Subject: Two-axis variable-pitch gripper array, 20 a year

Hello,

Our automation team builds transfer stations for our own plants. Small moulded parts arrive at one tray spacing and must leave at another. We need a gripper array of 13 columns by 18 rows whose spacing changes in both directions. It will be bolted level in the station with its tools facing up.

The column pitch must run from 23 to 32 mm and the row pitch from 23 to 30 mm. Each must be set independently, to any value, with all gaps equal. A full change may take 0.8 s. We expect one change every 10 s over two shifts. Each tool should stand within 0.5 mm of its nominal place at any pitch.

Each position carries up to 30 g, 7 kg in all. Our tool holders have a 9 mm spigot 2 mm long and an M5 stud 10 mm long below it. Their air ports are at the side, and we supply the hoses.

The array must fit within 800 mm across, 1,050 mm front to rear and 150 mm in height, without tools. It may weigh 80 kg, which is our lifting table's limit. The carrier is a flat frame that we will drill to your pattern, for M8 screws and 8 mm dowels. The hall is dry and held at 18 to 28 °C, and the station's guard encloses the array. Supply is 220 V AC, with 600 W of rated motor power in all. Drives and controller stand in our cabinet.

We will assemble and repair the arrays ourselves with hand tools, so wearing parts should be catalogue items. We plan 20 arrays a year and aim for €15,000 each in parts and machining. Please tell us which of your choices serve that figure.

Regards,
Plant Automation

# The design

**What the pitches ask for**

The array has 234 tool positions. Columns spread about the middle one, so the outer column moves 6 × 9 = 54 mm. With 18 rows no row is central, and the outer one moves 8.5 × 7 = 59.5 mm. At the closed pitch everything belonging to one row or column must fit within 23 mm.

The payload is light. Friction, play and jams matter more than weight, and a change every 10 s over two shifts calls for rolling contact and hard surfaces in the drive.

**Thirty moving lines from two motors**

A motor for each moving row and column would need 30 servos, which neither the price nor a 23 mm pitch allows. A scissor linkage is cheap, but its play adds up: 8.5 pitches with two pins each at 0.03 mm make 0.5 mm, the whole position allowance. A flat plate with fanned slots avoids that. At a slot angle of 36°, though, it needs 59.5 / tan 36° = 82 mm of stroke beside the field.

A barrel cam wraps that 82 mm round a 36 mm cylinder. Each follower has its own helical groove, whose lead grows with its distance from the middle, so the gaps stay equal and errors do not add up. The swing is 305°. With the cutter's entry holes the grooves still end short of one turn, so they never cross their neighbours.

One cam in the rear unit drives the columns. Two equal cams, left and right, drive the rows from both ends. The front unit only guides, which saves a fourth cam and a second cross drive. The price is that the front end of a column trails by its carriages' drag.

**Holding a block upright on crossed shafts**

Each acetal block is 20 mm square and 95 mm tall, leaving 3 mm between blocks at 23 mm pitch. It rides on two column shafts and two row shafts. With one shaft each way, the 0.2 mm of room under a row shaft, met 10 mm from the block's middle, would let it lean by 0.2 / 10 × 38 = 0.8 mm at the tool face.

Only the upper column shaft runs in a round bore. The other three pass through upright slots, so shaft heights and heat cannot bind the block. Over the 51 mm between column shafts, acetal grows 51 × 0.00011 × 10 = 0.06 mm in 10 K, against at least 0.2 mm of room. The weight's friction acts along the column shafts and so falls to the rows, which are driven at both ends.

Acetal runs dry on chromed steel, which saves 936 bushes per array. A mould would need side cores in two directions, and draft would taper the slots. Sawn and milled bar suits 4,680 blocks a year without tooling.

The shafts are 12 mm hollow shafting with a 5 mm bore, which is also the tapping size for M6. Eighteen loaded blocks and the shaft weigh 16 N. With ends held square, WL³/384EI = 16 × 700³ / (384 × 206,000 × 987) = 0.07 mm of sag. Allowing for some give at the ends I expect about 0.13 mm. A 10 mm shaft with the same bore would have less than half the stiffness.

**Sliders at 23 mm pitch**

Each shaft pair ends in a milled 6061 slider 22.5 mm wide, which leaves 0.5 mm between neighbours when closed. Except on the fixed middle column, it sits on two size 9 carriages on rails 50 mm apart, and a ledge on the lower carriage squares it. On the three driven units a boss 10 mm high reaches through a 12 mm slot in the housing and holds a catalogue needle follower.

Upper shafts are screwed at both ends. Unequal spans would pull or press on the carriages, so shaft lengths and seat floors are held to ±0.02 mm. Lower shafts are fast at one end and have 0.3 mm of end play at the other, so ±0.1 mm is enough for them. The middle column is fixed at the rear by two milled blocks and at the front likewise.

**Cams, torque and jams**

The cams are 42CrMo4, turned and grooved on an index head. They are then gas nitrided, which hardens the grooves without a distorting quench, and the journals are ground. A pair of 7002 angular-contact bearings takes the thrust at the drive end. A 6901 floats at the other.

Each servo drives through a 2:1 toothed belt. With 3% lost, the 200 W motor gives 0.64 × 2 × 0.97 = 1.24 N·m at the column cam. The 400 W motor gives about 2.45 N·m at the row cams. I estimate that a stroke needs 0.3 and 0.7 N·m, to be confirmed. The larger motor is there for its rotor, which must govern two cams.

The danger is the innermost groove, where a small lead multiplies force. The drives are therefore limited to 1.1 and 1.2 N·m:

- Innermost column: 1.1 N·m / 1.69 mm per radian = 650 N.
- Innermost row: 1.2 / 0.66 mm per radian = 1,820 N, or 910 N at each end.

The follower bears 920 N, so a row has only 1% in hand, and a jam at speed adds the inertia of the turning parts, which takes it past 920 N. The innermost rows need stronger followers or an overload release, then a test. A following error of 2° trips the drive. A pin on each cam meets a urethane buffer 2° past either end of the range.

**One profile, one plate**

All four units use one extruded 6063 section, 52 × 76 mm. It encloses the cam, where there is one, and carries the rail seats. About 42 m a year justifies a die, whereas a closed cavity 600 mm long cannot sensibly be milled. End plates, motor plates and posts are milled from 6061. Bearing caps are turned, and the belt cover and sensor flag are bent sheet.

The base is a 10 mm plate, 612 × 846 mm, with a window under the field. Ten of its eleven M8 slots lie in two lines 446 mm apart, between the field and the side units. At a row pitch of 26.5 mm the gap between row shafts is 14.5 mm, which passes an M8 head of 13 mm.

**The belt that links the row cams**

An endless belt behind the field turns the right cam from the left one. The lower column shafts pass through its loop. A clamping hub sets the two cams in phase, and an idler on a slotted post tensions the lower run.

**Leads and air**

Both motors are fixed, so no cable flexes. The motor leads lie in channels in the base under flat clips, and all leads end at six M12 sockets at the right rear. Two inductive switches give the home positions. Your hoses need slack for the corner tool's travel, √(54² + 59.5²) = 80 mm.

**Building and repairing it**

The left unit goes on first. The blocks stand in a nest fixture in the window while the row shafts pass through from the right. Then come the right unit, the cross belt, the rear unit, the column shafts from the front and the front unit.

The shafts are held by threads with medium thread lock, so they come out again. To change a block, the front and right units come off and its four shafts are drawn out. To change the cross belt, the front unit comes off and the lower column shafts are drawn forward. Both are slow jobs, the price of a compact grid. This stays open: would your repair times allow them?

**Check against the brief**

- Positions and pitches: met, 13 × 18, 23 to 32 mm and 23 to 30 mm, independent.
- Change time: 305 / 720 + 0.2 = 0.62 s at 720°/s with 0.2 s ramps. The turn back after closing must be added; to be tested.
- Position within 0.5 mm: to be tested. I expect about 0.14 mm of play, and 0.15 to 0.3 mm of trail at the front of a column. That is up to 0.44 mm, so if cam, phase and heat errors add over 0.06 mm, the front unit needs a cam. Every pitch is approached from the closed side to take up the play.
- Payload of 30 g each, 7 kg in all: shaft sag is about 0.13 mm; to be tested with the sag measurement.
- Tool holder: depths met, 9 mm pilot 2.5 mm deep and 10 mm of M5 thread. The pilot has no tolerance yet; which limits has your spigot?
- Size: met, 698 × 917 × 130 mm over motors and thumb screw, against 800 × 1,050 × 150 mm. This leaves 102 mm across for cable plugs.
- Mass: the pieces add up to about 71 kg, of which the shafts are 35.6 m × 0.73 = 26 kg. This is below 80 kg; to be weighed.
- Supply: met, 220 V and 200 + 400 = 600 W.
- Carrier: met, M8 slots and two 8 mm dowel seats.
- Duty: to be tested. At 5,760 changes in 16 h, the life of followers, carriages, belts and blocks must be worked out first.
- Temperature: to be tested. For 10 K the base grows 710 × 0.000011 × 10 = 0.08 mm more than the shafts, and the load on the carriages must be worked out.
- Hand tools: to be tested, since some pins and bearings are pressed in and the grid needs its nest fixture, which must still be drawn.
- Catalogue wearing parts: met for followers, carriages, bearings and belts; missed for cams, blocks and shafts, which are made to drawing. No catalogue part fits these places, so would you accept spares of these three made to our drawings?
- Cost: not costed; €15,000 isn't shown until parts and machining are quoted. Two motors, three cams, one profile and bushless blocks serve it.

Two other jams remain outside the torque limits. A column caught at mid field can overload its carriages before the drive trips. Their load must be worked out and the 1.1 N·m limit lowered to suit. A row blocked at one end only can put up to 1,820 N on that follower. The stronger follower or release must be sized for this, since a safe limit of 0.60 N·m is below the 0.7 N·m that a stroke needs. The belts, but for one covered end, and the closing gaps are open and rely on your guard. At open pitch a finger fits between the blocks, so each door of the guard must have a safety switch that takes the torque off both drives when it opens. These switches sit in your guard and are wired, like your stop button, to the safety relay of the two drives in your cabinet.

The array must not be released without the door switches and the stronger followers or overload release, nor before you have accepted spares made to drawing.

design.py (build123d, millimetres) builds the pieces and their assembly, and ends with product, the parts list, where each made piece names the folder of its shop programs. Its other words: bodies: what moves as one, the first standing still; joins: how the copies of a body hold; joints: a tree, each at 0 in the pose drawn; couples: gears, screws, belts and cables; cables: drawn only; order: each copy with the way it comes from, and how far; show: about six seconds of the product at work; stands: false if it is held, hung or bolted down; mounted: what a wall, door or bench holds; carries: the load of its use; yearly: how many are made in a year; spec: the ratings, loads, sizes and flows of such a product; drives: what moves each axis; tools: tool points with their payload; tolerances: datums, sizes and fits that matter, by piece. Part 1 of 3:

FILE: design.py
"""XY variable pitch gripper array: 13 x 18 tool blocks on crossed shafts, spread by three barrel cams."""
import math
from collections import defaultdict

from build123d import *
from build123d.topology.shape_core import SkipClean


# ---------------------------------------------------------------- sizes
# Tool field
COLUMNS, ROWS = 13, 18
COLUMN_RANKS = [i - (COLUMNS - 1) / 2 for i in range(COLUMNS)]  # pitches from the middle
ROW_RANKS = [j - (ROWS - 1) / 2 for j in range(ROWS)]
X_PITCH, Y_PITCH = 25, 26.5  # as drawn
X_RANGE, Y_RANGE = (23, 32), (23, 30)  # closed and open pitch
BLOCK_W, BLOCK_H, BLOCK_TOP = 20, 95, 130
TOOL_PILOT_D, TOOL_PILOT_DEPTH = 9, 2.5
TOOL_THREAD, TOOL_THREAD_DEPTH = 5, 12.5  # 10 of M5 thread for a cup holder with its own side port
SHAFT_D, SHAFT_ID = 12, 5  # hollow linear shafting as sold: hardened, ground to g6 and chromed
GUIDE_BORE, SEAT_BORE = 12.03, 12.01  # in the blocks and in the sliders
FLOAT_UNDER, FLOAT_OVER = 0.2, 0.4  # room at a shaft in a block's slot; more above, since the block sinks with its column
WINDOW_RISE = 21  # one slot rises further, for lightness
SHAFT_SCREW, SHAFT_THREAD_DEPTH, SHAFT_STUD_L, SHAFT_END_PLAY = 6, 12, 20, 0.3
STUD_CORE_D, STUD_CORE_DEPTH = 5.3, 15  # trues the raw bore, so that a lower shaft meets its stud and its seat at once
DRIVER_SLOT = (1.6, 2)  # across a lower shaft's free end, for a DIN 5264 blade 1.6 x 10
COLUMN_LEVELS, ROW_LEVELS = (44, -7), (59, 7)  # upper and lower shaft, above the cam axes
# Lowest and highest centre of each slot in a block; the lower column's runs out at the foot
COLUMN_SLOTS = [(COLUMN_LEVELS[1] - SHAFT_D, COLUMN_LEVELS[1] + FLOAT_OVER)]
ROW_SLOTS = [(ROW_LEVELS[0] - FLOAT_UNDER, ROW_LEVELS[0] + FLOAT_OVER), (ROW_LEVELS[1] - FLOAT_UNDER, ROW_LEVELS[1] + WINDOW_RISE)]
GUIDE_LIMITS = (0, 0.04)  # on the width of a block's slots
SPAN_TOLERANCE, FREE_END_TOLERANCE = 0.02, 0.1  # on an upper shaft's length and its seats' floors; on a lower shaft's length
BLOCK_PAYLOAD = 0.03  # kg on each block, 7 kg in all
LEAD_IN = 0.5

# Metric screws: pitch, tap drill, clearance hole, ISO 4762 head and key, counterbore
PITCH = {3: 0.5, 4: 0.7, 5: 0.8, 6: 1, 12: 1, 15: 1}
TAP_DRILL = {3: 2.5, 4: 3.3, 5: 4.2, 6: 5, 12: 11}
CLEAR = {3: 3.4, 4: 4.5, 5: 5.5, 6: 6.6}
HEAD = {3: 5.5, 4: 7, 5: 8.5, 6: 10}
HEX_KEY = {3: 2.5, 4: 3, 5: 4, 6: 5}
COUNTERBORE = {3: 6.2, 4: 8, 5: 10, 6: 11}
DRILL_POINT = 140
TAP_ROOM, SHORT_TAP_ROOM = 3, 2  # pitches drilled past a blind thread; the shorter over a thin floor
DOWEL_D, BASE_DOWEL_D, DOWEL_L, DOWEL_DEPTH = 4, 6, 16, 9
PRESS_TIGHT, DOWEL_PLAY, DOWEL_SLOT = 0.02, 0.03, 2  # two dowels are pressed into a housing; one meets a hole, one a slot

# Frame: the inner faces of the four units, and the ends of their housings
BASE_T = 10
SIDE_X, FRONT_Y, REAR_Y = 253, -355, 385
LONG_ENDS, SHORT_ENDS = (-305, 295), (-221, 221)  # idle end, drive end

# A unit's own axes: X toward its drive end, Y outward from its inner face, Z up from its cam
UNIT_W, UNIT_H = 52, 76
AXIS_Z = BASE_T + UNIT_H / 2
CAM_Y = 28
RAIL_SEAT, LIP_T, SHOULDER_H = 4, 2, 1
CAVITY = [(7, 12), (14, 19), (14, 31), (27, 31), (30, 35), (38, 35), (38, 24), (45, 22), (45, 13), (49, 9)]  # upper half
CAVITY_R = 2
T_SLOT = [(1.7, 0), (1.7, 1.5), (3, 1.5), (3, 4.6)]  # half width and depth, for DIN 562 M3 square nuts
T_SLOT_Y, T_SLOT_Z = 22, 17
FOLLOWER_SLOT_W, FOLLOWER_SLOT_MARGIN = 12, 16
END_SCREWS = [(y, z) for y in (9.5, 45) for z in (-30, 30)]
END_DOWELS = [(9.5, -21), (9.5, 21)]
END_SCREW_GRIP, END_THREAD_DEPTH = 3.6, 10
FOOT_SCREW_Y, FOOT_THREAD_DEPTH = 44, 9.5
LONG_FEET, SHORT_FEET = (-270, -135, 0, 135, 270), (-195, -65, 65, 195)
FOOT_DOWELS = (-170, 170)
VENT_AT, VENT_D = (24, 27, UNIT_H / 2), 2  # in the front housing's top

# Size 9 miniature profile rail and its short carriage; they are preloaded, since only its carriages keep a column square
RAIL_W, RAIL_H, RAIL_PITCH, RAIL_GRIP = 9, 5.5, 20, 2.2
RAIL_LEVELS = (25, -25)
RAIL_SHOULDER = RAIL_LEVELS[0] - RAIL_W / 2
LONG_RAIL, SHORT_RAIL = 580, 420
RACE_H, RACE_W, RACE_DEPTH = 3.7, 1.6, 0.8
RAIL_GAP, END_CAP_PLAY = 0.3, 0.12  # round the rail; the balls have no play in the races
CARRIAGE_L, CARRIAGE_BODY, CARRIAGE_W, CARRIAGE_H, CARRIAGE_LIFT = 22, 12, 20, 10, 2
CARRIAGE_HOLES, CARRIAGE_THREAD_DEPTH = (-7.5, 7.5), 3
RETURN_TUBE_W, RETURN_TUBE_Z = 2, 7.5
SLIDER_SCREWS = [level + hole for level in RAIL_LEVELS for hole in CARRIAGE_HOLES]
RAIL_THREAD_DEPTH, DATUM_THREAD_DEPTH = 10, 6

# Sliders: their own Y = 0 is the face that lies on the carriages
SLIDER_BACK = RAIL_SEAT - CARRIAGE_H
SLIDER_W, SLIDER_T, SLIDER_TOP, SLIDER_FOOT = 22.5, 14, 72, -37
LEG_W, LEG_TOP, LEG_RUN, LEG_R = 16, 16, 3, 6.5
SEAT_DEPTH, SHAFT_SCREW_SINK, CARRIAGE_SCREW_GRIP = 5, 6, 5.3
BOSS_H, BOSS_L = 10, 15  # the follower's whole roller stands in the groove
FOLLOWER_BORE_DEPTH, FOLLOWER_THREAD_DEPTH = 4.1, 9.5  # 4 H7 for the plain shank of a CFS4, then M4
LEDGE_Z, LEDGE_L = RAIL_LEVELS[1] + CARRIAGE_W / 2, 2  # rests on the lower carriage's ground side, which squares the slider
TAB_L, TAB_H = 6, 8
FLAG_SCREW_Z, FLAG_THREAD_DEPTH = 25, 8
SHAFT_INSET = SLIDER_T - SEAT_DEPTH - SLIDER_BACK  # from a unit's inner face to the shafts' ends
COLUMN_SHAFT_L = REAR_Y - FRONT_Y - 2 * SHAFT_INSET
ROW_SHAFT_L = 2 * (SIDE_X - SHAFT_INSET)
DATUM_CHANNEL = (10, 6)  # clears the rail
DATUM_SEAT_W, DATUM_SEAT_H = 23, 56

# End plates and motor plate: their own X, Y, Z are the unit's Y, Z, X
PLATE_INNER, PLATE_OUTER = -12, 53
END_PLATE_T, DRIVE_PLATE_T, MOTOR_PLATE_T = 12, 8, 10
SIDE_EDGE_HOLES, GUIDE_EDGE_HOLES, EDGE_THREAD_DEPTH = (20,), (-1, 36), 6
IDLE_HOLE_D, IDLE_SEAT_DEPTH, SIDE_CIRCLE = 14, 7, 21
SIDE_FACE_HOLES = [(CAM_Y + u * SIDE_CIRCLE / 2, v * SIDE_CIRCLE / 2) for u, v in ((1, 0), (0, 1), (-1, 0), (0, -1))]  # M3, round the middle hole
HUB_D, HUB_L, HUB_HOLE_D, HUB_SHOULDER = 41, 14, 27, 3
SIDE_HUB_L, SIDE_HUB_W, SIDE_HUB_LOBE = 26, 32, 9  # brings the idle bearing and the buffer up to the long cam's barrel
CAP_D, CAP_T, CAP_SPIGOT, CAP_SPIGOT_D, CAP_GAP = 50, 4.5, 1.7, 31.9, 0.7  # the gap outlasts the bearings' width tolerance
CAP_CIRCLE, CAP_THREAD_DEPTH = 41, 5.6
MOTOR_PLATE_SCREWS = [(-4, -28), (-4, 28), (37, -32), (37, 32)]
MOTOR_SINK_W, MOTOR_PLATE_GRIP = 9.5, 4.5  # their heads and washers lie below the plate's face, clear of pulley and belt
TENSION_TRAVEL, CAP_WINDOW_D = 3, 54
MOTOR_OFFSET = 66  # centre distance of a 270-5M belt on 18 and 36 teeth
MOTOR_Y = CAM_Y + MOTOR_OFFSET
WING_END, WING_H, WING_R = MOTOR_Y + 30, 62, 7
MOTOR_PLATE_EDGE = [(WING_END, WING_H / 2, WING_R), (PLATE_OUTER, UNIT_H / 2, 0), (PLATE_INNER, UNIT_H / 2, 0)]
MOTOR_PLATE_OUTLINE = MOTOR_PLATE_EDGE + [(x, -y, radius) for x, y, radius in reversed(MOTOR_PLATE_EDGE)]

# Barrel cams
CAM_D, CAM_SWING, GROOVE_OVERRUN = 36, 305, 5
GROOVE_END = CAM_SWING / 2 + GROOVE_OVERRUN
GROOVE_PLAY, GROOVE_DEPTH, GROOVE_R = 0.05, 7, 2  # the roller's play as milled in tempered steel; nitriding takes 0.01 to 0.02 of it
GROOVE_END_D, GROOVE_END_DEPTH = 8.5, GROOVE_DEPTH + 0.3  # the cutter's entry at both ends of a groove
X_BARREL, Y_BARREL, BARREL_SECTOR = 402, 528, 30
Y_CAM_ENDS = (LONG_ENDS[0] + SIDE_HUB_L, LONG_ENDS[1])
CENTRE_DEPTH, CENTRE_ANGLE = 3, 60
DRIVE_BEARING, IDLE_BEARING = (15, 32, 9), (12, 24, 6)  # 7002 and 6901: bore, outside, width
DRIVE_RING_D, IDLE_RING_D = 20.4, 15.8  # over their inner rings
DRIVE_NECK_D, IDLE_NECK_D, JOURNAL_TIGHT, IDLE_FLOAT = 20, 15, 0.01, 0.5
BEARING_START = HUB_SHOULDER - HUB_L  # like the next, from the housing's drive end
NUT_START = BEARING_START + 2 * DRIVE_BEARING[2]
THREAD_START = NUT_START - 1.5  # M15 x 1
PULLEY_START = DRIVE_PLATE_T + MOTOR_PLATE_T + 1
NUT_D, NUT_T = 25, 6.5  # size 2 locknut with a friction ring
INPUT_D, INPUT_PLAY = 12, 0.02
KEY_W, KEY_L, KEYSEAT_DEPTH = 4, 14, 2.5  # DIN 6885 A
STOP_PIN_D, STOP_PIN_L, STOP_PIN_REACH, STOP_PIN_INSET = 6, 26, 19.5, 5
BUFFER_D, BUFFER_L, BUFFER_THREAD, BUFFER_STUD, BUFFER_RADIUS = 10, 10, 6, 10, 18.5  # met 2 degrees past either end of the swing
ROLLER_D, ROLLER_W, ROLLER_COLLAR, FOLLOWER_STUD, FOLLOWER_SHANK = 8, 5, 1, 8, 4  # CFS4
GROOVE_PITCH_R = (CAM_D - ROLLER_W) / 2  # the middle of the roller's width

# HTD 5M belt drives
BELT_PITCH, BELT_W, BELT_T, PITCH_LINE = 5, 15, 1.7, 0.57
MOTOR_TEETH, CAM_TEETH, CROSS_TEETH, IDLER_TEETH = 18, 36, 25, 14
PULLEY_W, FLANGE_T, FLANGE_RISE, TOOTH_W, TOOTH_DEPTH = 19, 1.5, 2, 3.2, 2.1
CLAMP_D, CLAMP_L, CLAMP_SLIT = 30, 11, 1.5
CLAMP_SCREW_X, CLAMP_SCREW_Z, CLAMP_SEAT = 10, -6, 4
SET_SCREW_L = 4
CROSS_BELT_Y = LONG_ENDS[1] + PULLEY_START + 1.5 * PULLEY_W
CAM_X = SIDE_X + CAM_Y

# Idler inside the cross belt's lower run: its slot takes pitch lengths from 1249 to 1251.3
IDLER_X, IDLER_Z, IDLER_SLOT = 246, 31, (27, 37)
IDLER_AXLE_D, IDLER_COLLAR_D, IDLER_COLLAR, IDLER_THREAD_DEPTH = 8, 10, 2, 12
IDLER_POST_Y, IDLER_POST_W, IDLER_POST_T = CROSS_BELT_Y + PULLEY_W / 2 + IDLER_COLLAR, 12, 14
IDLER_FOOT_H, IDLER_FEET = 8, (20, 29)
IDLER_POST_PROFILE = [(0, 34, 0), (0, 7, 0), (10, 7, 4.5), (10, 0, 0), (34, 0, 0), (34, IDLER_FOOT_H, 0), (IDLER_POST_T, IDLER_FOOT_H, 3.5), (IDLER_POST_T, 34, 0)]
WASHER_M5 = (5.3, 10, 1)

# Servo motors with the 60 mm flange: pilot 50, four holes on a 70 circle, shaft 14 with a 5 mm key
MOTOR_W, MOTOR_FLANGE_T, MOTOR_FLAT, ENCODER_L, END_SHIELD_L = 60, 8, 39, 19, 10
X_MOTOR_L, Y_MOTOR_L, COVE_R = 72, 92, 7
MOTOR_PILOT_D, MOTOR_PILOT_L, MOTOR_CIRCLE = 50, 3, 70
MOTOR_SHAFT_D, MOTOR_SHAFT_L, MOTOR_KEY_W = 14, 30, 5
ROTOR_D = 36  # high-inertia rotors: each load is about ten times its rotor
LEAD_OUTLET, LEAD_OFFSET, LEAD_DROP = (14, 12, 14), 8, 38  # the keyed plugs under the motor
POWER_OUTLET_Z, ENCODER_OUTLET_L = -16, 28  # from the flange and from the tail

# Base plate
BASE_X = SIDE_X + PLATE_OUTER
BASE_FRONT, BASE_REAR = FRONT_Y - PLATE_OUTER, REAR_Y + PLATE_OUTER
BASE_SHOULDER, BASE_TONGUE = LONG_ENDS[0] - END_PLATE_T, 227
BASE_LEFT_REAR, NOTCH_R = 366, 18
BASE_OUTLINE = [(BASE_TONGUE, BASE_FRONT, 0), (BASE_TONGUE, BASE_SHOULDER, NOTCH_R), (BASE_X, BASE_SHOULDER, 0), (BASE_X, BASE_REAR, 0),
                (-BASE_TONGUE, BASE_REAR, 0), (-BASE_TONGUE, BASE_LEFT_REAR, NOTCH_R), (-BASE_X, BASE_LEFT_REAR, 0),
                (-BASE_X, BASE_SHOULDER, 0), (-BASE_TONGUE, BASE_SHOULDER, NOTCH_R), (-BASE_TONGUE, BASE_FRONT, 0)]
WINDOW_X, WINDOW_Y, WINDOW_R = 208, (-293, 321), 14
HOST_X, HOST_GAPS = 223, (-4, 1, 6)  # the inner screws stand in the gaps between the rows as drawn, so many pitches from the middle
HOST_SLOTS = [(x, y) for x in (-HOST_X, HOST_X) for y in (-253, *[gap * Y_PITCH for gap in HOST_GAPS], 283)] + [(21, -309)]  # for ISO 4762 M8
HOST_DOWELS, HOST_DOWEL_D, HOST_DOWEL_DEPTH = [(-HOST_X, 0), (HOST_X, 0)], 8, 7  # from below, for ISO 8734 pins in the host
HOST_SLOT_W, HOST_SINK_W, HOST_TRAVEL, HOST_SINK = 9, 16, 5, 5
BASE_SCREW_GRIP = 4
RELIEF_Y, RELIEF_W, RELIEF_WEB, LONG_RELIEF, SHORT_RELIEF = 21, 26, 24, 260, 185  # lightening slots under the units

# Belt cover, and the socket plate under its tail
COVER_T, COVER_R = 2, 2
COVER_W, COVER_FRONT, COVER_L = 56, 273, 139
COVER_SPACER = COVER_W - COVER_T - UNIT_W
COVER_JOG_AT, COVER_JOG, COVER_JOG_ANGLE, COVER_CORNER_R = 108, 6, 30, 8
COVER_OUTER_L, COVER_OUTER_H = 77, 72
COVER_INNER_WALLS = [(35, 58), (81, 103)]  # the cross belt and the switch's lead pass between them
COVER_INNER_H, COVER_RELIEF = 62, 2
COVER_SCREW, THUMB_SCREW_Y, SLOT_NUT_Y = (47, 129), 6, -4
SUNK_HEAD_D = 6.72  # ISO 10642 M3
SOCKET_PLATE_W, SOCKET_PLATE_H, SOCKET_PLATE_T = 57, UNIT_H - COVER_JOG, 8  # it stands 3 behind the right cam's pulley
SOCKET_PLATE_X, SOCKET_PLATE_Y = SIDE_X + COVER_SCREW[0], COVER_FRONT + COVER_L - SOCKET_PLATE_W / 2
SOCKETS = [(u, v) for v in (14, 38) for u in (-20, 0, 20)]
SOCKET_PLATE_FEET, FOOT_M4_DEPTH = (-10, 10), 9.5
SOCKET_PLATE_EARTH, EARTH_SINK_D = (-18, 58), 9  # its own earth screw; room for serrated washers under its feet's screws
SOCKET_PLATE_TOP_HOLE = COVER_FRONT + COVER_SCREW[1] - SOCKET_PLATE_Y

# Home switches
X_SWITCH_AT, X_SWITCH_D, X_SWITCH_L = (189.5, 338, 79), 12, 62
POST_X, POST_W, POST_HEAD_L, POST_HEAD_W = 231, 17, 27, 16  # its right face, its leg and its head; the profile lies about the switch
POST_PROFILE = [(-8, 8, 0), (-8, -8, 0), (17, -8, 5.5), (17, -60, 0), (26, -60, 5.5), (26, -69, 0), (34, -69, 0), (34, -28, 0), (8, 8, 0)]
POST_FEET, POST_FOOT_Y = (4, 13), 30
LOCK_WAY = (Vector(POST_PROFILE[-1][:2]) - Vector(POST_PROFILE[-2][:2])).normalized().rotate(Axis.Z, -90)  # square to the post's slope
LOCK_REACH, LOCK_L = LOCK_WAY.dot(Vector(POST_PROFILE[-1][:2])), 5  # the screw that locks the switch
LOCK_ORIGIN = Vector(0, 0, -POST_W / 2)
FLAG_T, FLAG_R, FLAG_L, FLAG_FOOT, FLAG_SPAN = 2, 2, 33, (-7, 6), (-6, 11)  # about its screw
FLAG_NOTCH = (22, 5)  # over the cross belt
Y_SWITCH_AT, Y_SWITCH_SIZE, Y_SWITCH_HOLES = (-242, 268), (18, 24, 10), [(-5, 16), (5, 16)]
Y_SWITCH_GRIP = 3

# Leads: they lie in channels in the base, where flat clips press on them
CHANNEL_W, CHANNEL_DEPTH = 15, 4.8
Y_CHANNEL, Y_CHANNEL_END, X_CHANNEL, X_CHANNEL_END = 355, 262, 277, 416  # middle line and last centre, for each axis's leads
CHANNELS = [((-BASE_X, Y_CHANNEL), (Y_CHANNEL_END, Y_CHANNEL)), ((X_CHANNEL, BASE_REAR), (X_CHANNEL, X_CHANNEL_END))]
CLIPS_X, CLIP_Y, CLIP_REACH = (-295, -195, -95, 5, 105, 195), 433, 12  # along each channel; from its middle to the screw
CLIP_L, CLIP_W, CLIP_T = 24, 8, 1.5
MOTOR_LEAD_D, SWITCH_LEAD_D, EARTH_LEAD_D = 5, 3, 2.2
EARTH_AT, EARTH_ANGLE, LUG_L, LUG_T, LUG_BARREL_D = (264, 404), 0, 12, 0.8, 3.4
WASHER_BORE, WASHER_T = 4.3, 0.8  # M4
LEAD_LANES = (-5, 0, 5)  # across a channel

ON_FLOOR = (Align.CENTER, Align.CENTER, Align.MIN)
HANGING = (Align.CENTER, Align.CENTER, Align.MAX)


# ---------------------------------------------------------------- features
def facing(point, normal):
    """A place on a face, with Z pointing out of the metal."""
    return Plane(origin=point, z_dir=normal).location


def drill(points, normal, d, depth, pointed=False):
    """Holes in the part being built; a blind one ends in the drill's point."""
    with Locations(*[facing(p, normal) for p in points]):
        Cylinder(d / 2, depth, align=HANGING, mode=Mode.SUBTRACT)
        if pointed:
            with Locations((0, 0, -depth)):
                Cone(0, d / 2, d / 2 / math.tan(math.radians(DRILL_POINT / 2)), align=HANGING, mode=Mode.SUBTRACT)


def tap_blind(points, normal, size, depth, room=TAP_ROOM):
    """Blind threads, drilled some pitches deeper."""
    drill(points, normal, TAP_DRILL[size], depth + room * PITCH[size], pointed=True)
    drill(points, normal, size, depth)


def lead_in(points, normal, d):
    """Chamfers on the mouths of bores."""
    with Locations(*[facing(p, normal) for p in points]):
        Cone(d / 2 - LEAD_IN, d / 2 + LEAD_IN, 2 * LEAD_IN, align=HANGING, mode=Mode.SUBTRACT)


def dowel_slot(point, d, turn, thickness):
    with BuildSketch(mode=Mode.PRIVATE) as seat:
        with Locations(point):
            SlotCenterToCenter(DOWEL_SLOT, d + DOWEL_PLAY, rotation=turn)
    extrude(seat.sketch, thickness, mode=Mode.SUBTRACT)


def dowel_seats(points, d, thickness):
    """A hole for the first dowel and, in the same plate, a slot in line with it for the second."""
    hole, slot = points
    drill([(*hole, 0)], DOWN, d + DOWEL_PLAY, thickness)
    dowel_slot(slot, d, 90 if hole[0] == slot[0] else 0, thickness)


def turned(profile):
    """Revolves a list of (diameter, z) about Z."""
    with BuildSketch(Plane.XZ, mode=Mode.PRIVATE) as half:
        Polygon(*[(d / 2, z) for d, z in profile], align=None)
    revolve(half.sketch, Axis.Z)


def hex_socket(z, across_flats, depth):
    with BuildSketch(Plane.XY.offset(z), mode=Mode.PRIVATE) as socket:
        RegularPolygon(across_flats / 2, 6, major_radius=False)
    extrude(socket.sketch, -depth, mode=Mode.SUBTRACT)


def square_pattern(circle, x=0):
    """Four holes on a circle about (x, 0)."""
    half = circle / 2 * math.sqrt(0.5)
    return [(x + u * half, v * half) for u, v in ((1, 1), (-1, 1), (-1, -1), (1, -1))]


def at_height(points, z):
    return [(x, y, z) for x, y in points]


def rounded_polygon(points):
    """A sketch through (x, y, corner radius)."""
    with BuildSketch(mode=Mode.PRIVATE) as outline:
        Polygon(*[(x, y) for x, y, _ in points], align=None)
        for x, y, radius in points:
            if radius:
                fillet(outline.vertices().sort_by_distance((x, y, 0))[0], radius)
    return outline.sketch


RIGHT, LEFT, REAR, FRONT, UP, DOWN = (1, 0, 0), (-1, 0, 0), (0, 1, 0), (0, -1, 0), (0, 0, 1), (0, 0, -1)


# ---------------------------------------------------------------- the grid
def make_tool_block():
    """Hangs on the upper column shaft (along Y) by its one round bore, so that the rows, which are driven at both ends, take the
    friction of its weight. The other three shafts run in upright slots, so that neither the acetal's growth with heat nor the
    shafts' heights can bind it. Z = 0 is the level of the cams."""
    top = BLOCK_TOP - AXIS_Z
    with BuildPart() as block:
        with Locations((0, 0, top)):
            Box(BLOCK_W, BLOCK_W, BLOCK_H, align=HANGING)
        for plane, slots in ((Plane.XZ, COLUMN_SLOTS), (Plane.YZ, ROW_SLOTS)):
            for low, high in slots:
                with BuildSketch(plane):
                    SlotCenterPoint((0, (low + high) / 2), (0, high), GUIDE_BORE)
                extrude(amount=BLOCK_W / 2, both=True, mode=Mode.SUBTRACT)
                for side in (-1, 1):
                    with BuildSketch(plane.offset(side * BLOCK_W / 2)):
                        SlotCenterPoint((0, (low + high) / 2), (0, high), GUIDE_BORE + 2 * LEAD_IN)
                    extrude(amount=-side * 2 * LEAD_IN, taper=45, mode=Mode.SUBTRACT)
        for way in (FRONT, REAR):
            mouth = [Vector(way) * BLOCK_W / 2 + Vector(0, 0, COLUMN_LEVELS[0])]
            lead_in(mouth, way, GUIDE_BORE)
        drill(mouth, way, GUIDE_BORE, BLOCK_W)
        tap_blind([(0, 0, top)], UP, TOOL_THREAD, TOOL_THREAD_DEPTH, SHORT_TAP_ROOM)
        drill([(0, 0, top)], UP, TOOL_PILOT_D, TOOL_PILOT_DEPTH)
        lead_in([(0, 0, top)], UP, TOOL_PILOT_D)
    return block.part


def shaft(length, tapped, slotted=False):
    """A lower shaft is screwed onto a stud at its +Z end, by the slot in the other."""
    with BuildPart() as tube:
        Cylinder(SHAFT_D / 2, length)
        chamfer(tube.edges().filter_by(GeomType.CIRCLE), LEAD_IN)
        Hole(SHAFT_ID / 2)
        for way in tapped:
            drill([Vector(way) * length / 2], way, SHAFT_SCREW, SHAFT_THREAD_DEPTH)
        if slotted:
            drill([(0, 0, length / 2)], UP, STUD_CORE_D, STUD_CORE_DEPTH)
            with Locations((0, 0, -length / 2)):
                Box(2 * SHAFT_D, *DRIVER_SLOT, align=ON_FLOOR, mode=Mode.SUBTRACT)
    return tube.part


def make_upper_column_shaft():
    return shaft(COLUMN_SHAFT_L, (UP, DOWN))


def make_lower_column_shaft():
    """Fast in the rear slider, and free to grow in the front one's seat."""
    return shaft(COLUMN_SHAFT_L - SHAFT_END_PLAY, (UP,), slotted=True)


def make_upper_row_shaft():
    return shaft(ROW_SHAFT_L, (UP, DOWN))


def make_lower_row_shaft():
    """Fast in the left slider, and free to grow in the right one's seat."""
    return shaft(ROW_SHAFT_L - SHAFT_END_PLAY, (UP,), slotted=True)


def slider_outline(waisted):
    """Its face, as (Z, X, corner radius)."""
    half = SLIDER_W / 2
    leg = [(LEG_TOP, half, 0), (LEG_TOP - LEG_RUN, LEG_W / 2, LEG_R), (SLIDER_FOOT, LEG_W / 2, 0)]
    side = [(SLIDER_TOP, half, 0)] + (leg if waisted else [(SLIDER_FOOT, half, 0)])
    return side + [(z, -x, radius) for z, x, radius in reversed(side)]


def slider(levels, waisted=False, tab=False, driven=True):
    """Seats two shafts on its face. A driven one carries the cam follower on a boss, and is tapped for the lower shaft's stud."""
    outline = rounded_polygon(slider_outline(waisted))
    with BuildPart() as body:
        with BuildSketch(Plane.YZ):
            with Locations((0, SLIDER_FOOT)):
                Rectangle(SLIDER_T, SLIDER_TOP - SLIDER_FOOT, align=(Align.MAX, Align.MIN))
            Polygon((0, LEDGE_Z), (LEDGE_L - LEAD_IN, LEDGE_Z), (LEDGE_L, LEDGE_Z + LEAD_IN), (LEDGE_L, 0), (0, 0), align=None)
            if driven:
                Rectangle(BOSS_L, BOSS_H, align=(Align.MIN, Align.CENTER))
            if tab:
                with Locations((0, SLIDER_TOP)):
                    Rectangle(TAB_L, TAB_H, align=(Align.MIN, Align.MAX))
        extrude(amount=SLIDER_W, both=True)
        extrude(Plane.ZX * outline, 2 * SLIDER_T, both=True, mode=Mode.INTERSECT)
        seats = [(0, -SLIDER_T, z) for z in levels]
        if waisted and driven:
            seats.append((0, -SLIDER_T, ROW_LEVELS[0]))  # a spare seat at the rows' level
            tap_blind([(0, -SLIDER_T, FLAG_SCREW_Z)], FRONT, 3, FLAG_THREAD_DEPTH)
        drill(seats, FRONT, SEAT_BORE, SEAT_DEPTH)
        lead_in(seats, FRONT, SEAT_BORE)
        screws = [(0, -SLIDER_T, z) for z in SLIDER_SCREWS]
        drill(screws, FRONT, CLEAR[3], SLIDER_T)
        drill(screws, FRONT, COUNTERBORE[3], SLIDER_T - CARRIAGE_SCREW_GRIP)
        screwed = [(0, LEDGE_L, levels[0])]
        drill(screwed, REAR, CLEAR[SHAFT_SCREW], LEDGE_L + SLIDER_T)
        drill(screwed, REAR, COUNTERBORE[SHAFT_SCREW], LEDGE_L + SHAFT_SCREW_SINK)
        if driven:
            drill([(0, BOSS_L, levels[1])], REAR, CLEAR[SHAFT_SCREW], BOSS_L)  # room for the tap, along the boss
            drill([(0, 0, levels[1])], REAR, SHAFT_SCREW, SLIDER_T)
            drill([(0, BOSS_L, 0)], REAR, 4, FOLLOWER_BORE_DEPTH)  # reamed
            tap_blind([(0, BOSS_L - FOLLOWER_BORE_DEPTH, 0)], REAR, 4, FOLLOWER_THREAD_DEPTH - FOLLOWER_BORE_DEPTH)
            lead_in([(0, BOSS_L, 0)], REAR, 4)
    return body.part


def make_row_slider():
    return slider(ROW_LEVELS)


def make_column_slider():
    return slider(COLUMN_LEVELS, waisted=True)


def make_tab_slider():
    return slider(COLUMN_LEVELS, waisted=True, tab=True)


def make_front_slider():
    return slider(COLUMN_LEVELS, waisted=True, driven=False)


def make_front_tab_slider():
    return slider(COLUMN_LEVELS, waisted=True, tab=True, driven=False)


def make_datum_block():
    """Stands over the rail in place of a carriage, and fixes the middle column to the housing."""
    with BuildPart() as block:
        Box(CARRIAGE_L, CARRIAGE_W, CARRIAGE_H, align=ON_FLOOR)
        Box(CARRIAGE_L, *DATUM_CHANNEL, align=ON_FLOOR, mode=Mode.SUBTRACT)
        drill([(0, y, 0) for y in CARRIAGE_HOLES], DOWN, CLEAR[3], CARRIAGE_H)
    return block.part


# ---------------------------------------------------------------- side units
def housing_section():
    """The extruded profile, in the unit's (Y, Z)."""
    t_slot = T_SLOT + [(-u, v) for u, v in reversed(T_SLOT)]
    cavity = rounded_polygon([(y, -z, CAVITY_R) for y, z in CAVITY] + [(y, z, CAVITY_R) for y, z in reversed(CAVITY)])
    with BuildSketch() as section:
        Rectangle(UNIT_W, UNIT_H, align=(Align.MIN, Align.CENTER))
        Rectangle(RAIL_SEAT - SHOULDER_H, UNIT_H - 2 * LIP_T, align=(Align.MIN, Align.CENTER), mode=Mode.SUBTRACT)
        add(cavity, mode=Mode.SUBTRACT)
        with Locations(Location((T_SLOT_Y, -UNIT_H / 2)), Location((T_SLOT_Y, UNIT_H / 2), 180),
                       Location((UNIT_W, T_SLOT_Z), 90), Location((UNIT_W, -T_SLOT_Z), 90)):
            Polygon(*t_slot, align=None, mode=Mode.SUBTRACT)
    return section.sketch


def rail_holes(length):
    count = length // RAIL_PITCH
    return [(k - (count - 1) / 2) * RAIL_PITCH for k in range(count)]


def rail_screws(length):
    """Every second hole takes a screw."""
    return rail_holes(length)[::2]


def housing(ends, rail, feet, datum, driven=True):
    length = ends[1] - ends[0]
    section = housing_section()
    with BuildPart() as body:
        extrude(Plane.YZ * section, length / 2, both=True)
        with BuildSketch(Plane.XZ):  # seats for the rails, either side of a shoulder
            Rectangle(length, UNIT_H - 2 * LIP_T)
            Rectangle(length, 2 * RAIL_SHOULDER, mode=Mode.SUBTRACT)
            if datum:
                Rectangle(DATUM_SEAT_W, DATUM_SEAT_H)
        extrude(amount=-RAIL_SEAT, mode=Mode.SUBTRACT)
        if driven:
            with BuildSketch(Plane.XZ):  # at open pitch the grooves are greased through this slot, between the sliders
                SlotOverall(length - 2 * FOLLOWER_SLOT_MARGIN, FOLLOWER_SLOT_W)
            extrude(amount=-CAM_Y, mode=Mode.SUBTRACT)
        else:
            drill([VENT_AT], UP, VENT_D, UNIT_H / 2)
        drill([(x, RAIL_SEAT, z) for x in rail_screws(rail) for z in RAIL_LEVELS], FRONT, 3, RAIL_THREAD_DEPTH)
        if datum:
            tap_blind([(0, RAIL_SEAT, z) for z in SLIDER_SCREWS], FRONT, 3, DATUM_THREAD_DEPTH)
        for x, way in ((length / 2, RIGHT), (-length / 2, LEFT)):
            tap_blind([(x, y, z) for y, z in END_SCREWS], way, 4, END_THREAD_DEPTH)
            if driven:
                drill([(x, y, z) for y, z in END_DOWELS], way, DOWEL_D - PRESS_TIGHT, DOWEL_DEPTH, pointed=True)
        tap_blind([(x, FOOT_SCREW_Y, -UNIT_H / 2) for x in feet], DOWN, 5, FOOT_THREAD_DEPTH)
        drill([(x, FOOT_SCREW_Y, -UNIT_H / 2) for x in FOOT_DOWELS], DOWN, BASE_DOWEL_D - PRESS_TIGHT, DOWEL_DEPTH, pointed=True)
    return body.part


def make_long_housing():
    return housing(LONG_ENDS, LONG_RAIL, LONG_FEET, datum=False)


def make_short_housing():
    return housing(SHORT_ENDS, SHORT_RAIL, SHORT_FEET, datum=True)


def make_front_housing():
    return housing(SHORT_ENDS, SHORT_RAIL, SHORT_FEET, datum=True, driven=False)


def end_plate_blank(thickness, span=(PLATE_INNER, PLATE_OUTER), edge_holes=(), dowels=True):
    """Adds an end plate, with its screw and dowel holes, to the part being built. Z = 0 lies on the housing."""
    with Locations((span[0], 0, 0)):
        Box(span[1] - span[0], UNIT_H, thickness, align=(Align.MIN, Align.CENTER, Align.MIN))
    drill(at_height(END_SCREWS, thickness), UP, CLEAR[4], thickness)
    drill(at_height(END_SCREWS, thickness), UP, COUNTERBORE[4], thickness - END_SCREW_GRIP)
    if dowels:
        dowel_seats(END_DOWELS, DOWEL_D, thickness)
    for y, way in ((UNIT_H / 2, REAR), (-UNIT_H / 2, FRONT)) if edge_holes else ():
        tap_blind([(x, y, thickness / 2) for x in edge_holes], way, 3, EDGE_THREAD_DEPTH)


def make_guide_end_plate():
    with BuildPart() as plate:
        end_plate_blank(END_PLATE_T, edge_holes=GUIDE_EDGE_HOLES, dowels=False)
    return plate.part


def idle_plate(hub, edge_holes):
    """Holds the cam's floating 6901 bearing and the stop buffer."""
    mouth, buffer = [(CAM_Y, 0, -hub)], [(CAM_Y, -BUFFER_RADIUS, -hub)]
    with BuildPart() as plate:
        end_plate_blank(END_PLATE_T, edge_holes=edge_holes)
        if hub:
            with BuildSketch():
                with Locations((CAM_Y, -SIDE_HUB_LOBE / 2)):
                    SlotCenterToCenter(SIDE_HUB_LOBE, SIDE_HUB_W, rotation=90)
            extrude(amount=-hub)
            tap_blind(at_height(SIDE_FACE_HOLES, END_PLATE_T), UP, 3, EDGE_THREAD_DEPTH)
        drill(mouth, DOWN, IDLE_HOLE_D, hub + END_PLATE_T)
        drill(mouth, DOWN, IDLE_BEARING[1], IDLE_SEAT_DEPTH)
        lead_in(mouth, DOWN, IDLE_BEARING[1])
        drill(buffer, DOWN, TAP_DRILL[BUFFER_THREAD], hub + END_PLATE_T)
        drill(buffer, DOWN, BUFFER_THREAD, END_PLATE_T)
    return plate.part


def make_idle_end_plate():
    return idle_plate(0, ())


def make_side_end_plate():
    return idle_plate(SIDE_HUB_L, SIDE_EDGE_HOLES)


def bearing_plate(span, motor_holes):
    """Holds the cam's pair of 7002 bearings in a hub that reaches into the housing."""
    mouth = [(CAM_Y, 0, DRIVE_PLATE_T)]
    with BuildPart() as plate:
        end_plate_blank(DRIVE_PLATE_T, span)
        with Locations((CAM_Y, 0, 0)):
            Cylinder(HUB_D / 2, HUB_L, align=HANGING)
        drill(mouth, UP, HUB_HOLE_D, DRIVE_PLATE_T + HUB_L)
        drill(mouth, UP, DRIVE_BEARING[1], DRIVE_PLATE_T - BEARING_START)
        lead_in(mouth, UP, DRIVE_BEARING[1])
        tap_blind(at_height(square_pattern(CAP_CIRCLE, CAM_Y), DRIVE_PLATE_T), UP, 3, CAP_THREAD_DEPTH, SHORT_TAP_ROOM)
        if motor_holes:
            drill(at_height(MOTOR_PLATE_SCREWS, DRIVE_PLATE_T), UP, 4, DRIVE_PLATE_T)
    return plate.part


def make_drive_end_plate():
    return bearing_plate((PLATE_INNER, PLATE_OUTER), motor_holes=True)


def make_narrow_end_plate():
    return bearing_plate((0, UNIT_W), motor_holes=False)


def make_motor_plate():
    """Slides on its slots to tension the motor's belt."""
    outline = rounded_polygon(MOTOR_PLATE_OUTLINE)
    with BuildPart() as plate:
        with BuildSketch():
            add(outline)
            with Locations(*MOTOR_PLATE_SCREWS):
                SlotCenterToCenter(TENSION_TRAVEL, CLEAR[4], mode=Mode.SUBTRACT)
        extrude(amount=MOTOR_PLATE_T)
        with BuildSketch(Plane.XY.offset(MOTOR_PLATE_GRIP)):
            with Locations(*MOTOR_PLATE_SCREWS):
                SlotCenterToCenter(TENSION_TRAVEL, MOTOR_SINK_W)
        extrude(amount=MOTOR_PLATE_T, mode=Mode.SUBTRACT)
        drill([(CAM_Y, 0, 0)], DOWN, CAP_WINDOW_D, MOTOR_PLATE_T)
        drill([(MOTOR_Y, 0, 0)], DOWN, MOTOR_PILOT_D, MOTOR_PLATE_T)
        lead_in([(MOTOR_Y, 0, 0)], DOWN, MOTOR_PILOT_D)
        drill(at_height(square_pattern(MOTOR_CIRCLE, MOTOR_Y), 0), DOWN, 5, MOTOR_PLATE_T)
    return plate.part


def make_bearing_cap():
    """Its spigot clamps the outer rings of the 7002 pair."""
    with BuildPart() as cap:
        Cylinder(CAP_D / 2, CAP_T, align=ON_FLOOR)
        Cylinder(CAP_SPIGOT_D / 2, CAP_SPIGOT, align=HANGING)
        chamfer(cap.edges().sort_by(Axis.Z)[0], LEAD_IN)
        Hole(HUB_HOLE_D / 2)
        drill(at_height(square_pattern(CAP_CIRCLE), CAP_T), UP, CLEAR[3], CAP_T)
    return cap.part


# ---------------------------------------------------------------- cams
def cam_rate(pitch_range):
    """Millimetres of pitch for a degree of the cam."""
    return (pitch_range[1] - pitch_range[0]) / CAM_SWING


def groove_z(rank, pitch_range, angle):
    """Where a groove lies along the cam at an angle from its middle."""
    return rank * (sum(pitch_range) / 2 + angle * cam_rate(pitch_range))


def groove_slope(rank, pitch_range, radius=GROOVE_PITCH_R):
    return math.atan(math.degrees(rank * cam_rate(pitch_range)) / radius)


def groove_width(rank, pitch_range):
    """At the roller's middle. A groove is steeper, and so narrower, at the roller's inner edge, where it must still leave the play."""
    twist = groove_slope(rank, pitch_range, GROOVE_PITCH_R - ROLLER_W / 2) - groove_slope(rank, pitch_range)
    return (ROLLER_D + GROOVE_PLAY) / math.cos(twist)


def cam_steps(ends, barrel, pulleys):
    """Diameter, start and end of each step, from the idle journal to the input."""
    idle, drive = ends
    return [(IDLE_BEARING[0] + JOURNAL_TIGHT, idle - IDLE_SEAT_DEPTH, idle - IDLE_FLOAT),
            (IDLE_NECK_D, idle - IDLE_FLOAT, -barrel / 2),
            (CAM_D, -barrel / 2, barrel / 2),
            (DRIVE_NECK_D, barrel / 2, drive + BEARING_START),
            (DRIVE_BEARING[0], drive + BEARING_START, drive + PULLEY_START),
            (INPUT_D - INPUT_PLAY, drive + PULLEY_START, drive + PULLEY_START + pulleys * PULLEY_W)]


def cam_profile(steps):
    """(Diameter, z) from centre hole to centre hole; each step is chamfered on the side away from the barrel."""
    low, high, centre_d = steps[0][1], steps[-1][2], 2 * CENTRE_DEPTH * math.tan(math.radians(CENTRE_ANGLE / 2))
    profile = [(0, low + CENTRE_DEPTH), (centre_d, low)]
    for d, start, end in steps:
        profile += [(d - 2 * LEAD_IN, start), (d, start + LEAD_IN)] if start < 0 else [(d, start)]
        profile += [(d, end - LEAD_IN), (d - 2 * LEAD_IN, end)] if end > 0 else [(d, end)]
    return profile + [(centre_d, high), (0, high - CENTRE_DEPTH)]


def keyseats(ends, pulleys):
    return [ends[1] + PULLEY_START + (k + 0.5) * PULLEY_W for k in range(pulleys)]


def groove(rank, pitch_range):
    """The room of one helical groove, whose lead goes with its rank."""
    lead = abs(rank) * 360 * cam_rate(pitch_range)
    first = -math.copysign(GROOVE_END, rank)
    with BuildPart() as room:
        with BuildLine():
            path = Helix(lead, lead * GROOVE_END / 180, GROOVE_PITCH_R, lefthand=rank < 0)
        with BuildSketch(Plane(path @ 0, x_dir=RIGHT, z_dir=path % 0)) as section:
            with Locations((ROLLER_W / 2 - GROOVE_DEPTH, 0)):
                Rectangle(GROOVE_DEPTH + 1, groove_width(rank, pitch_range), align=(Align.MIN, Align.CENTER))
            fillet(section.vertices().group_by(Axis.X)[0], GROOVE_R)
        sweep(path=path, is_frenet=True)
    return Pos(0, 0, groove_z(rank, pitch_range, first)) * Rot(0, 0, first) * room.part


def cam(ends, barrel, pulleys, ranks, pitch_range):
    moving = [rank for rank in ranks if rank]
    grooves = [groove(rank, pitch_range) for rank in moving]
    steps = cam_steps(ends, barrel, pulleys)
    with BuildSketch(Plane.XZ) as half:
        Polygon(*[(d / 2, z) for d, z in cam_profile(steps)], align=None)
    with SkipClean(), BuildPart() as body:
        revolve([Rot(0, 0, start) * half.sketch.face() for start in range(0, 360, BARREL_SECTOR)], Axis.Z, BARREL_SECTOR)
        add(grooves, mode=Mode.SUBTRACT)
        for angle in (-GROOVE_END, GROOVE_END):
            way = Vector(RIGHT).rotate(Axis.Z, angle)
            mouths = [way * CAM_D / 2 + Vector(0, 0, groove_z(rank, pitch_range, angle)) for rank in moving]
            drill(mouths, way, GROOVE_END_D, GROOVE_END_DEPTH)
        drill([(0, IDLE_NECK_D / 2, ends[0] + STOP_PIN_INSET)], REAR, STOP_PIN_D - PRESS_TIGHT, IDLE_NECK_D)
        with BuildSketch(Plane.YZ.offset(INPUT_D / 2 - KEYSEAT_DEPTH)):
            with Locations(*[(0, z) for z in keyseats(ends, pulleys)]):
                SlotOverall(KEY_L, KEY_W, rotation=90)
        extrude(amount=KEYSEAT_DEPTH, mode=Mode.SUBTRACT)
    return body.part


def make_x_cam():
    return cam(SHORT_ENDS, X_BARREL, 1, COLUMN_RANKS, X_RANGE)


def make_y_cam():
    return cam(Y_CAM_ENDS, Y_BARREL, 2, ROW_RANKS, Y_RANGE)


# ---------------------------------------------------------------- base and fittings
REAR_UNIT = Pos(0, REAR_Y, AXIS_Z)
FRONT_UNIT = Pos(0, FRONT_Y, AXIS_Z) * Rot(0, 0, 180)
LEFT_UNIT = Pos(-SIDE_X, 0, AXIS_Z) * Rot(0, 0, 90)
RIGHT_UNIT = Pos(SIDE_X, 0, AXIS_Z) * Rot(0, 0, -90)
RIGHT_DRIVE = RIGHT_UNIT * Rot(0, 180, 0)  # its cam and side end plate are the left unit's, turned over
LEFT_HOUSING = LEFT_UNIT * Pos(sum(LONG_ENDS) / 2, 0, 0)
RIGHT_HOUSING = RIGHT_UNIT * Pos(-sum(LONG_ENDS) / 2, 0, 0)


def on_base(housing_place, along, y):
    """Points under a housing, in the base plate's X and Y."""
    return [tuple(round(v, 3) for v in (housing_place * Pos(x, y, 0)).position)[:2] for x in along]


UNIT_FEET = {"front": on_base(FRONT_UNIT, SHORT_FEET, FOOT_SCREW_Y), "left": on_base(LEFT_HOUSING, LONG_FEET, FOOT_SCREW_Y),
             "rear": on_base(REAR_UNIT, SHORT_FEET, FOOT_SCREW_Y), "right": on_base(RIGHT_HOUSING, LONG_FEET, FOOT_SCREW_Y)}
BASE_DOWELS = {"left": on_base(LEFT_HOUSING, FOOT_DOWELS, FOOT_SCREW_Y), "rear": on_base(REAR_UNIT, FOOT_DOWELS, FOOT_SCREW_Y)}
# The shafts set these two units' distance; one dowel in a cross slot places each along its length. Its place, and the slot's turn
CROSS_DOWELS = {"right": (on_base(RIGHT_HOUSING, FOOT_DOWELS, FOOT_SCREW_Y)[0], 0), "front": (on_base(FRONT_UNIT, FOOT_DOWELS, FOOT_SCREW_Y)[0], 90)}
POST_SCREWS = [(POST_X - x, X_SWITCH_AT[1] + POST_FOOT_Y) for x in POST_FEET]
IDLER_SCREWS = [(IDLER_X, IDLER_POST_Y + y) for y in IDLER_FEET]
SOCKET_PLATE_SCREWS = [(SOCKET_PLATE_X, SOCKET_PLATE_Y + y) for y in SOCKET_PLATE_FEET]
Y_SWITCH_SCREWS = [(Y_SWITCH_AT[0] + x, Y_SWITCH_AT[1] + y) for x, y in Y_SWITCH_HOLES]
CLIPS = [((x, Y_CHANNEL - CLIP_REACH), 0) for x in CLIPS_X] + [((X_CHANNEL + CLIP_REACH, CLIP_Y), 90)]  # screw and turn
CLIP_SCREWS = [screw for screw, _ in CLIPS]
SCREWS_FROM_BELOW = [(5, COUNTERBORE[5], sum(UNIT_FEET.values(), [])), (4, COUNTERBORE[4], POST_SCREWS + IDLER_SCREWS), (4, EARTH_SINK_D, SOCKET_PLATE_SCREWS)]
BASE_THREADS = {4: [EARTH_AT], 3: Y_SWITCH_SCREWS + CLIP_SCREWS}

BASE_RELIEFS = [(length, turn, [p for unit in units for p in on_base(unit, [side * (length + RELIEF_WEB) / 2 for side in (-1, 1)], RELIEF_Y)])
                for length, turn, units in ((SHORT_RELIEF, 0, (FRONT_UNIT, REAR_UNIT)), (LONG_RELIEF, 90, (LEFT_HOUSING, RIGHT_HOUSING)))]


def make_base_plate():
    """The host carries it under the lines of slots; the units' screws lie outside these, and stay within reach."""
    outline = rounded_polygon(BASE_OUTLINE)
    with BuildPart() as plate:
        with BuildSketch():
            add(outline)
            with Locations((0, sum(WINDOW_Y) / 2)):
                RectangleRounded(2 * WINDOW_X, WINDOW_Y[1] - WINDOW_Y[0], WINDOW_R, mode=Mode.SUBTRACT)
            for length, turn, centres in BASE_RELIEFS:
                with Locations(*centres):
                    SlotOverall(length, RELIEF_W, rotation=turn, mode=Mode.SUBTRACT)
        extrude(amount=BASE_T)
        for width, depth in ((HOST_SLOT_W, BASE_T), (HOST_SINK_W, HOST_SINK)):
            with BuildSketch(Plane.XY.offset(BASE_T)):
                with Locations(*HOST_SLOTS):
                    SlotCenterToCenter(HOST_TRAVEL, width, rotation=90)
            extrude(amount=-depth, mode=Mode.SUBTRACT)
        with BuildSketch(Plane.XY.offset(BASE_T)):
            for start, end in CHANNELS:
                SlotCenterPoint(start, end, CHANNEL_W)
        extrude(amount=-CHANNEL_DEPTH, mode=Mode.SUBTRACT)
        for size, sink, points in SCREWS_FROM_BELOW:
            drill(at_height(points, 0), DOWN, CLEAR[size], BASE_T)
            drill(at_height(points, 0), DOWN, sink, BASE_T - BASE_SCREW_GRIP)
        for points in BASE_DOWELS.values():
            dowel_seats(points, BASE_DOWEL_D, BASE_T)
        for point, turn in CROSS_DOWELS.values():
            dowel_slot(point, BASE_DOWEL_D, turn, BASE_T)
        dowel_seats(HOST_DOWELS, HOST_DOWEL_D, HOST_DOWEL_DEPTH)
        for size, points in BASE_THREADS.items():
            drill(at_height(points, 0), DOWN, size, BASE_T)
    return plate.part


def make_belt_cover():
    """Bent sheet over the right cam's pulley. Its origin is the front inner corner, on the housing's top."""
    outer_r = COVER_R + COVER_T
    run = COVER_JOG / math.tan(math.radians(COVER_JOG_ANGLE))
    with BuildPart() as cover:
        with BuildSketch(Plane.YZ):  # the top, with its jogged tail
            with BuildLine():
                middle = COVER_T / 2
                FilletPolyline((0, middle), (COVER_JOG_AT, middle), (COVER_JOG_AT + run, middle - COVER_JOG),
                               (COVER_L, middle - COVER_JOG), radius=COVER_R + middle)
            trace(line_width=COVER_T)
        extrude(amount=COVER_W, dir=RIGHT)
        fillet(cover.edges().filter_by(Axis.Z).group_by(Axis.Y)[-1].sort_by(Axis.X)[-1], COVER_CORNER_R)
        with Locations((COVER_W, 0, 0)):  # room for the bends, with their reliefs
            Box(outer_r, COVER_OUTER_L + COVER_RELIEF, COVER_T, align=(Align.MAX, Align.MIN, Align.MIN), mode=Mode.SUBTRACT)
        walls = [(COVER_W - outer_r, 1, 0, COVER_OUTER_L, COVER_OUTER_H)]
        for start, end in COVER_INNER_WALLS:
            with Locations((0, start - COVER_RELIEF, 0)):
                Box(outer_r, end - start + 2 * COVER_RELIEF, COVER_T, align=Align.MIN, mode=Mode.SUBTRACT)
            walls.append((outer_r, -1, start, end, COVER_INNER_H))
        for x, side, start, end, height in walls:
            outward = Align.MIN if side > 0 else Align.MAX
            with BuildSketch(Plane((x, start, -COVER_R), x_dir=RIGHT, z_dir=FRONT)):
                Circle(outer_r)
                Circle(COVER_R, mode=Mode.SUBTRACT)
                Rectangle(outer_r, outer_r, align=(outward, Align.MIN), mode=Mode.INTERSECT)
                with Locations((side * COVER_R, 0)):
                    Rectangle(COVER_T, height - COVER_R, align=(outward, Align.MAX))
            extrude(amount=end - start, dir=REAR)
        with Locations((*COVER_SCREW, COVER_T - COVER_JOG)):
            CounterSinkHole(CLEAR[3] / 2, SUNK_HEAD_D / 2, COVER_T, 90)
        drill([(COVER_W, THUMB_SCREW_Y, T_SLOT_Z - UNIT_H / 2)], RIGHT, CLEAR[4], COVER_T)
    return cover.part


def make_socket_plate():
    """Stands on the base, carries the six sockets and props the cover's tail."""
    with BuildPart() as plate:
        Box(SOCKET_PLATE_W, SOCKET_PLATE_H, SOCKET_PLATE_T, align=(Align.CENTER, Align.MIN, Align.CENTER))
        drill(at_height(SOCKETS, SOCKET_PLATE_T / 2), UP, 12, SOCKET_PLATE_T)
        drill([(*SOCKET_PLATE_EARTH, SOCKET_PLATE_T / 2)], UP, 4, SOCKET_PLATE_T)
        tap_blind([(x, 0, 0) for x in SOCKET_PLATE_FEET], FRONT, 4, FOOT_M4_DEPTH)
        tap_blind([(SOCKET_PLATE_TOP_HOLE, SOCKET_PLATE_H, 0)], REAR, 3, FLAG_THREAD_DEPTH)
    return plate.part


def make_sensor_post():
    """Reaches over the leads and the cross belt, and holds the columns' home switch along its own Z."""
    outline = rounded_polygon(POST_PROFILE)
    with BuildPart() as post:
        extrude(outline, POST_HEAD_L, dir=DOWN)
        with Locations((POST_HEAD_W / 2, 0, -POST_W)):
            Box(UNIT_H, 2 * UNIT_H, POST_HEAD_L, align=(Align.MIN, Align.CENTER, Align.MAX), mode=Mode.SUBTRACT)
        drill([(0, 0, 0)], UP, X_SWITCH_D, POST_HEAD_L)
        drill([LOCK_ORIGIN + LOCK_WAY * LOCK_REACH], LOCK_WAY, 3, LOCK_REACH)
        tap_blind([(POST_FOOT_Y, BASE_T - X_SWITCH_AT[2], -z) for z in POST_FEET], FRONT, 4, FOOT_M4_DEPTH)
    return post.part


def make_sensor_flag():
    """Screwed to the outer rear slider, under its upper shaft."""
    with BuildPart() as flag:
        with BuildSketch(Plane.XY.offset(FLAG_SPAN[0])):
            with BuildLine():
                x = FLAG_FOOT[0] + FLAG_T / 2
                FilletPolyline((FLAG_FOOT[1], -FLAG_T / 2), (x, -FLAG_T / 2), (x, -FLAG_L), radius=FLAG_R + FLAG_T / 2)
            trace(line_width=FLAG_T)
        extrude(amount=FLAG_SPAN[1] - FLAG_SPAN[0], dir=UP)
        with Locations((FLAG_FOOT[0], -FLAG_L, FLAG_SPAN[0])):
            Box(FLAG_T, *FLAG_NOTCH, align=Align.MIN, mode=Mode.SUBTRACT)
        drill([(0, 0, 0)], REAR, CLEAR[3], FLAG_T)
    return flag.part


def make_idler_post():
    """Reaches over the leads; the idler is pushed down its slot and clamped there. Its X runs to the rear, its Y up."""
    outline = rounded_polygon(IDLER_POST_PROFILE)
    with BuildPart() as post:
        extrude(outline, IDLER_POST_W / 2, both=True)
        with BuildSketch(Plane.YZ):
            with Locations((sum(IDLER_SLOT) / 2 - BASE_T, 0)):
                SlotCenterToCenter(IDLER_SLOT[1] - IDLER_SLOT[0], CLEAR[5])
        extrude(amount=IDLER_POST_T, mode=Mode.SUBTRACT)
        drill([(x, 0, 0) for x in IDLER_FEET], FRONT, 4, IDLER_FOOT_H)
    return post.part


# ---------------------------------------------------------------- bought parts
def make_cap_screw(size, length):
    with BuildPart() as screw:
        Cylinder(HEAD[size] / 2, size, align=ON_FLOOR)
        Cylinder(size / 2, length, align=HANGING)
        hex_socket(size, HEX_KEY[size], 0.55 * size)
    return screw.part


def make_sunk_screw(length):
    with BuildPart() as screw:
        turned([(0, -length), (3, -length), (3, (3 - SUNK_HEAD_D) / 2), (SUNK_HEAD_D, 0), (0, 0)])
        hex_socket(0, 2, 1.1)
    return screw.part


def make_set_screw(size, length):
    with BuildPart() as screw:
        Cylinder(size / 2, length, align=HANGING)
        hex_socket(0, size / 2, size / 2)
    return screw.part


def make_thumb_screw():
    with BuildPart() as screw:
        turned([(0, -8), (3, -8), (3, 0), (8, 0), (8, 7), (13, 7), (14, 7.5), (14, 11.5), (13, 12), (0, 12)])
    return screw.part


def make_washer(bore, d, thickness):
    with BuildPart() as washer:
        Cylinder(d / 2, thickness, align=ON_FLOOR)
        Hole(bore / 2)
    return washer.part


def make_idler_bolt():
    with BuildPart() as bolt:
        with BuildSketch():
            RegularPolygon(8 / 2, 6, major_radius=False)
        extrude(amount=3.5)
        Cylinder(5 / 2, 25, align=HANGING)
    return bolt.part


def make_square_nut():
    with BuildPart() as nut:
        Box(5.5, 5.5, 1.8, align=HANGING)
        Hole(3 / 2)
    return nut.part


def make_pin(d, length, pull_thread=0):
    with BuildPart() as pin:
        Cylinder(d / 2, length, align=ON_FLOOR)
        chamfer(pin.edges().filter_by(GeomType.CIRCLE), d / 10)
        if pull_thread:
            drill([(0, 0, 0)], DOWN, pull_thread, 1.5 * pull_thread)
    return pin.part


def make_key():
    with BuildPart() as key:
        with BuildSketch(Plane.YZ):
            SlotOverall(KEY_L, KEY_W, rotation=90)
        extrude(amount=KEY_W)
    return key.part


def rail_section(gap=0, play=0):
    """In (across, height), with a ball race on each flank."""
    with BuildSketch() as section:
        Rectangle(RAIL_W + 2 * gap, RAIL_H + gap, align=(Align.CENTER, Align.MIN))
        with Locations((RAIL_W / 2 + play, RACE_H), (-RAIL_W / 2 - play, RACE_H)):
            Polygon((RACE_DEPTH, 0), (0, RACE_W / 2), (-RACE_DEPTH, 0), (0, -RACE_W / 2), align=None, mode=Mode.SUBTRACT)
    return section.sketch


def make_rail(length):
    section = rail_section()
    with BuildPart() as rail:
        extrude(Plane.YZ * section, length / 2, both=True)
        with Locations(*[(x, 0, RAIL_H) for x in rail_holes(length)]):
            CounterBoreHole(3.5 / 2, 6 / 2, RAIL_H - RAIL_GRIP)
    return rail.part


def carriage_blank(length, channel):
    with Locations((0, 0, CARRIAGE_LIFT)):
        Box(length, CARRIAGE_W, CARRIAGE_H - CARRIAGE_LIFT, align=ON_FLOOR)
    extrude(Plane.YZ * channel, length / 2, both=True, mode=Mode.SUBTRACT)


def make_carriage():
    channel = rail_section(RAIL_GAP)  # its two rows of balls are drawn as ribs
    with BuildPart() as body:
        carriage_blank(CARRIAGE_BODY, channel)
        with Locations((0, RETURN_TUBE_Z, RACE_H), (0, -RETURN_TUBE_Z, RACE_H)):
            Box(CARRIAGE_BODY, RETURN_TUBE_W, RETURN_TUBE_W, mode=Mode.SUBTRACT)
        tap_blind([(0, y, CARRIAGE_H) for y in CARRIAGE_HOLES], UP, 3, CARRIAGE_THREAD_DEPTH)
    return body.part
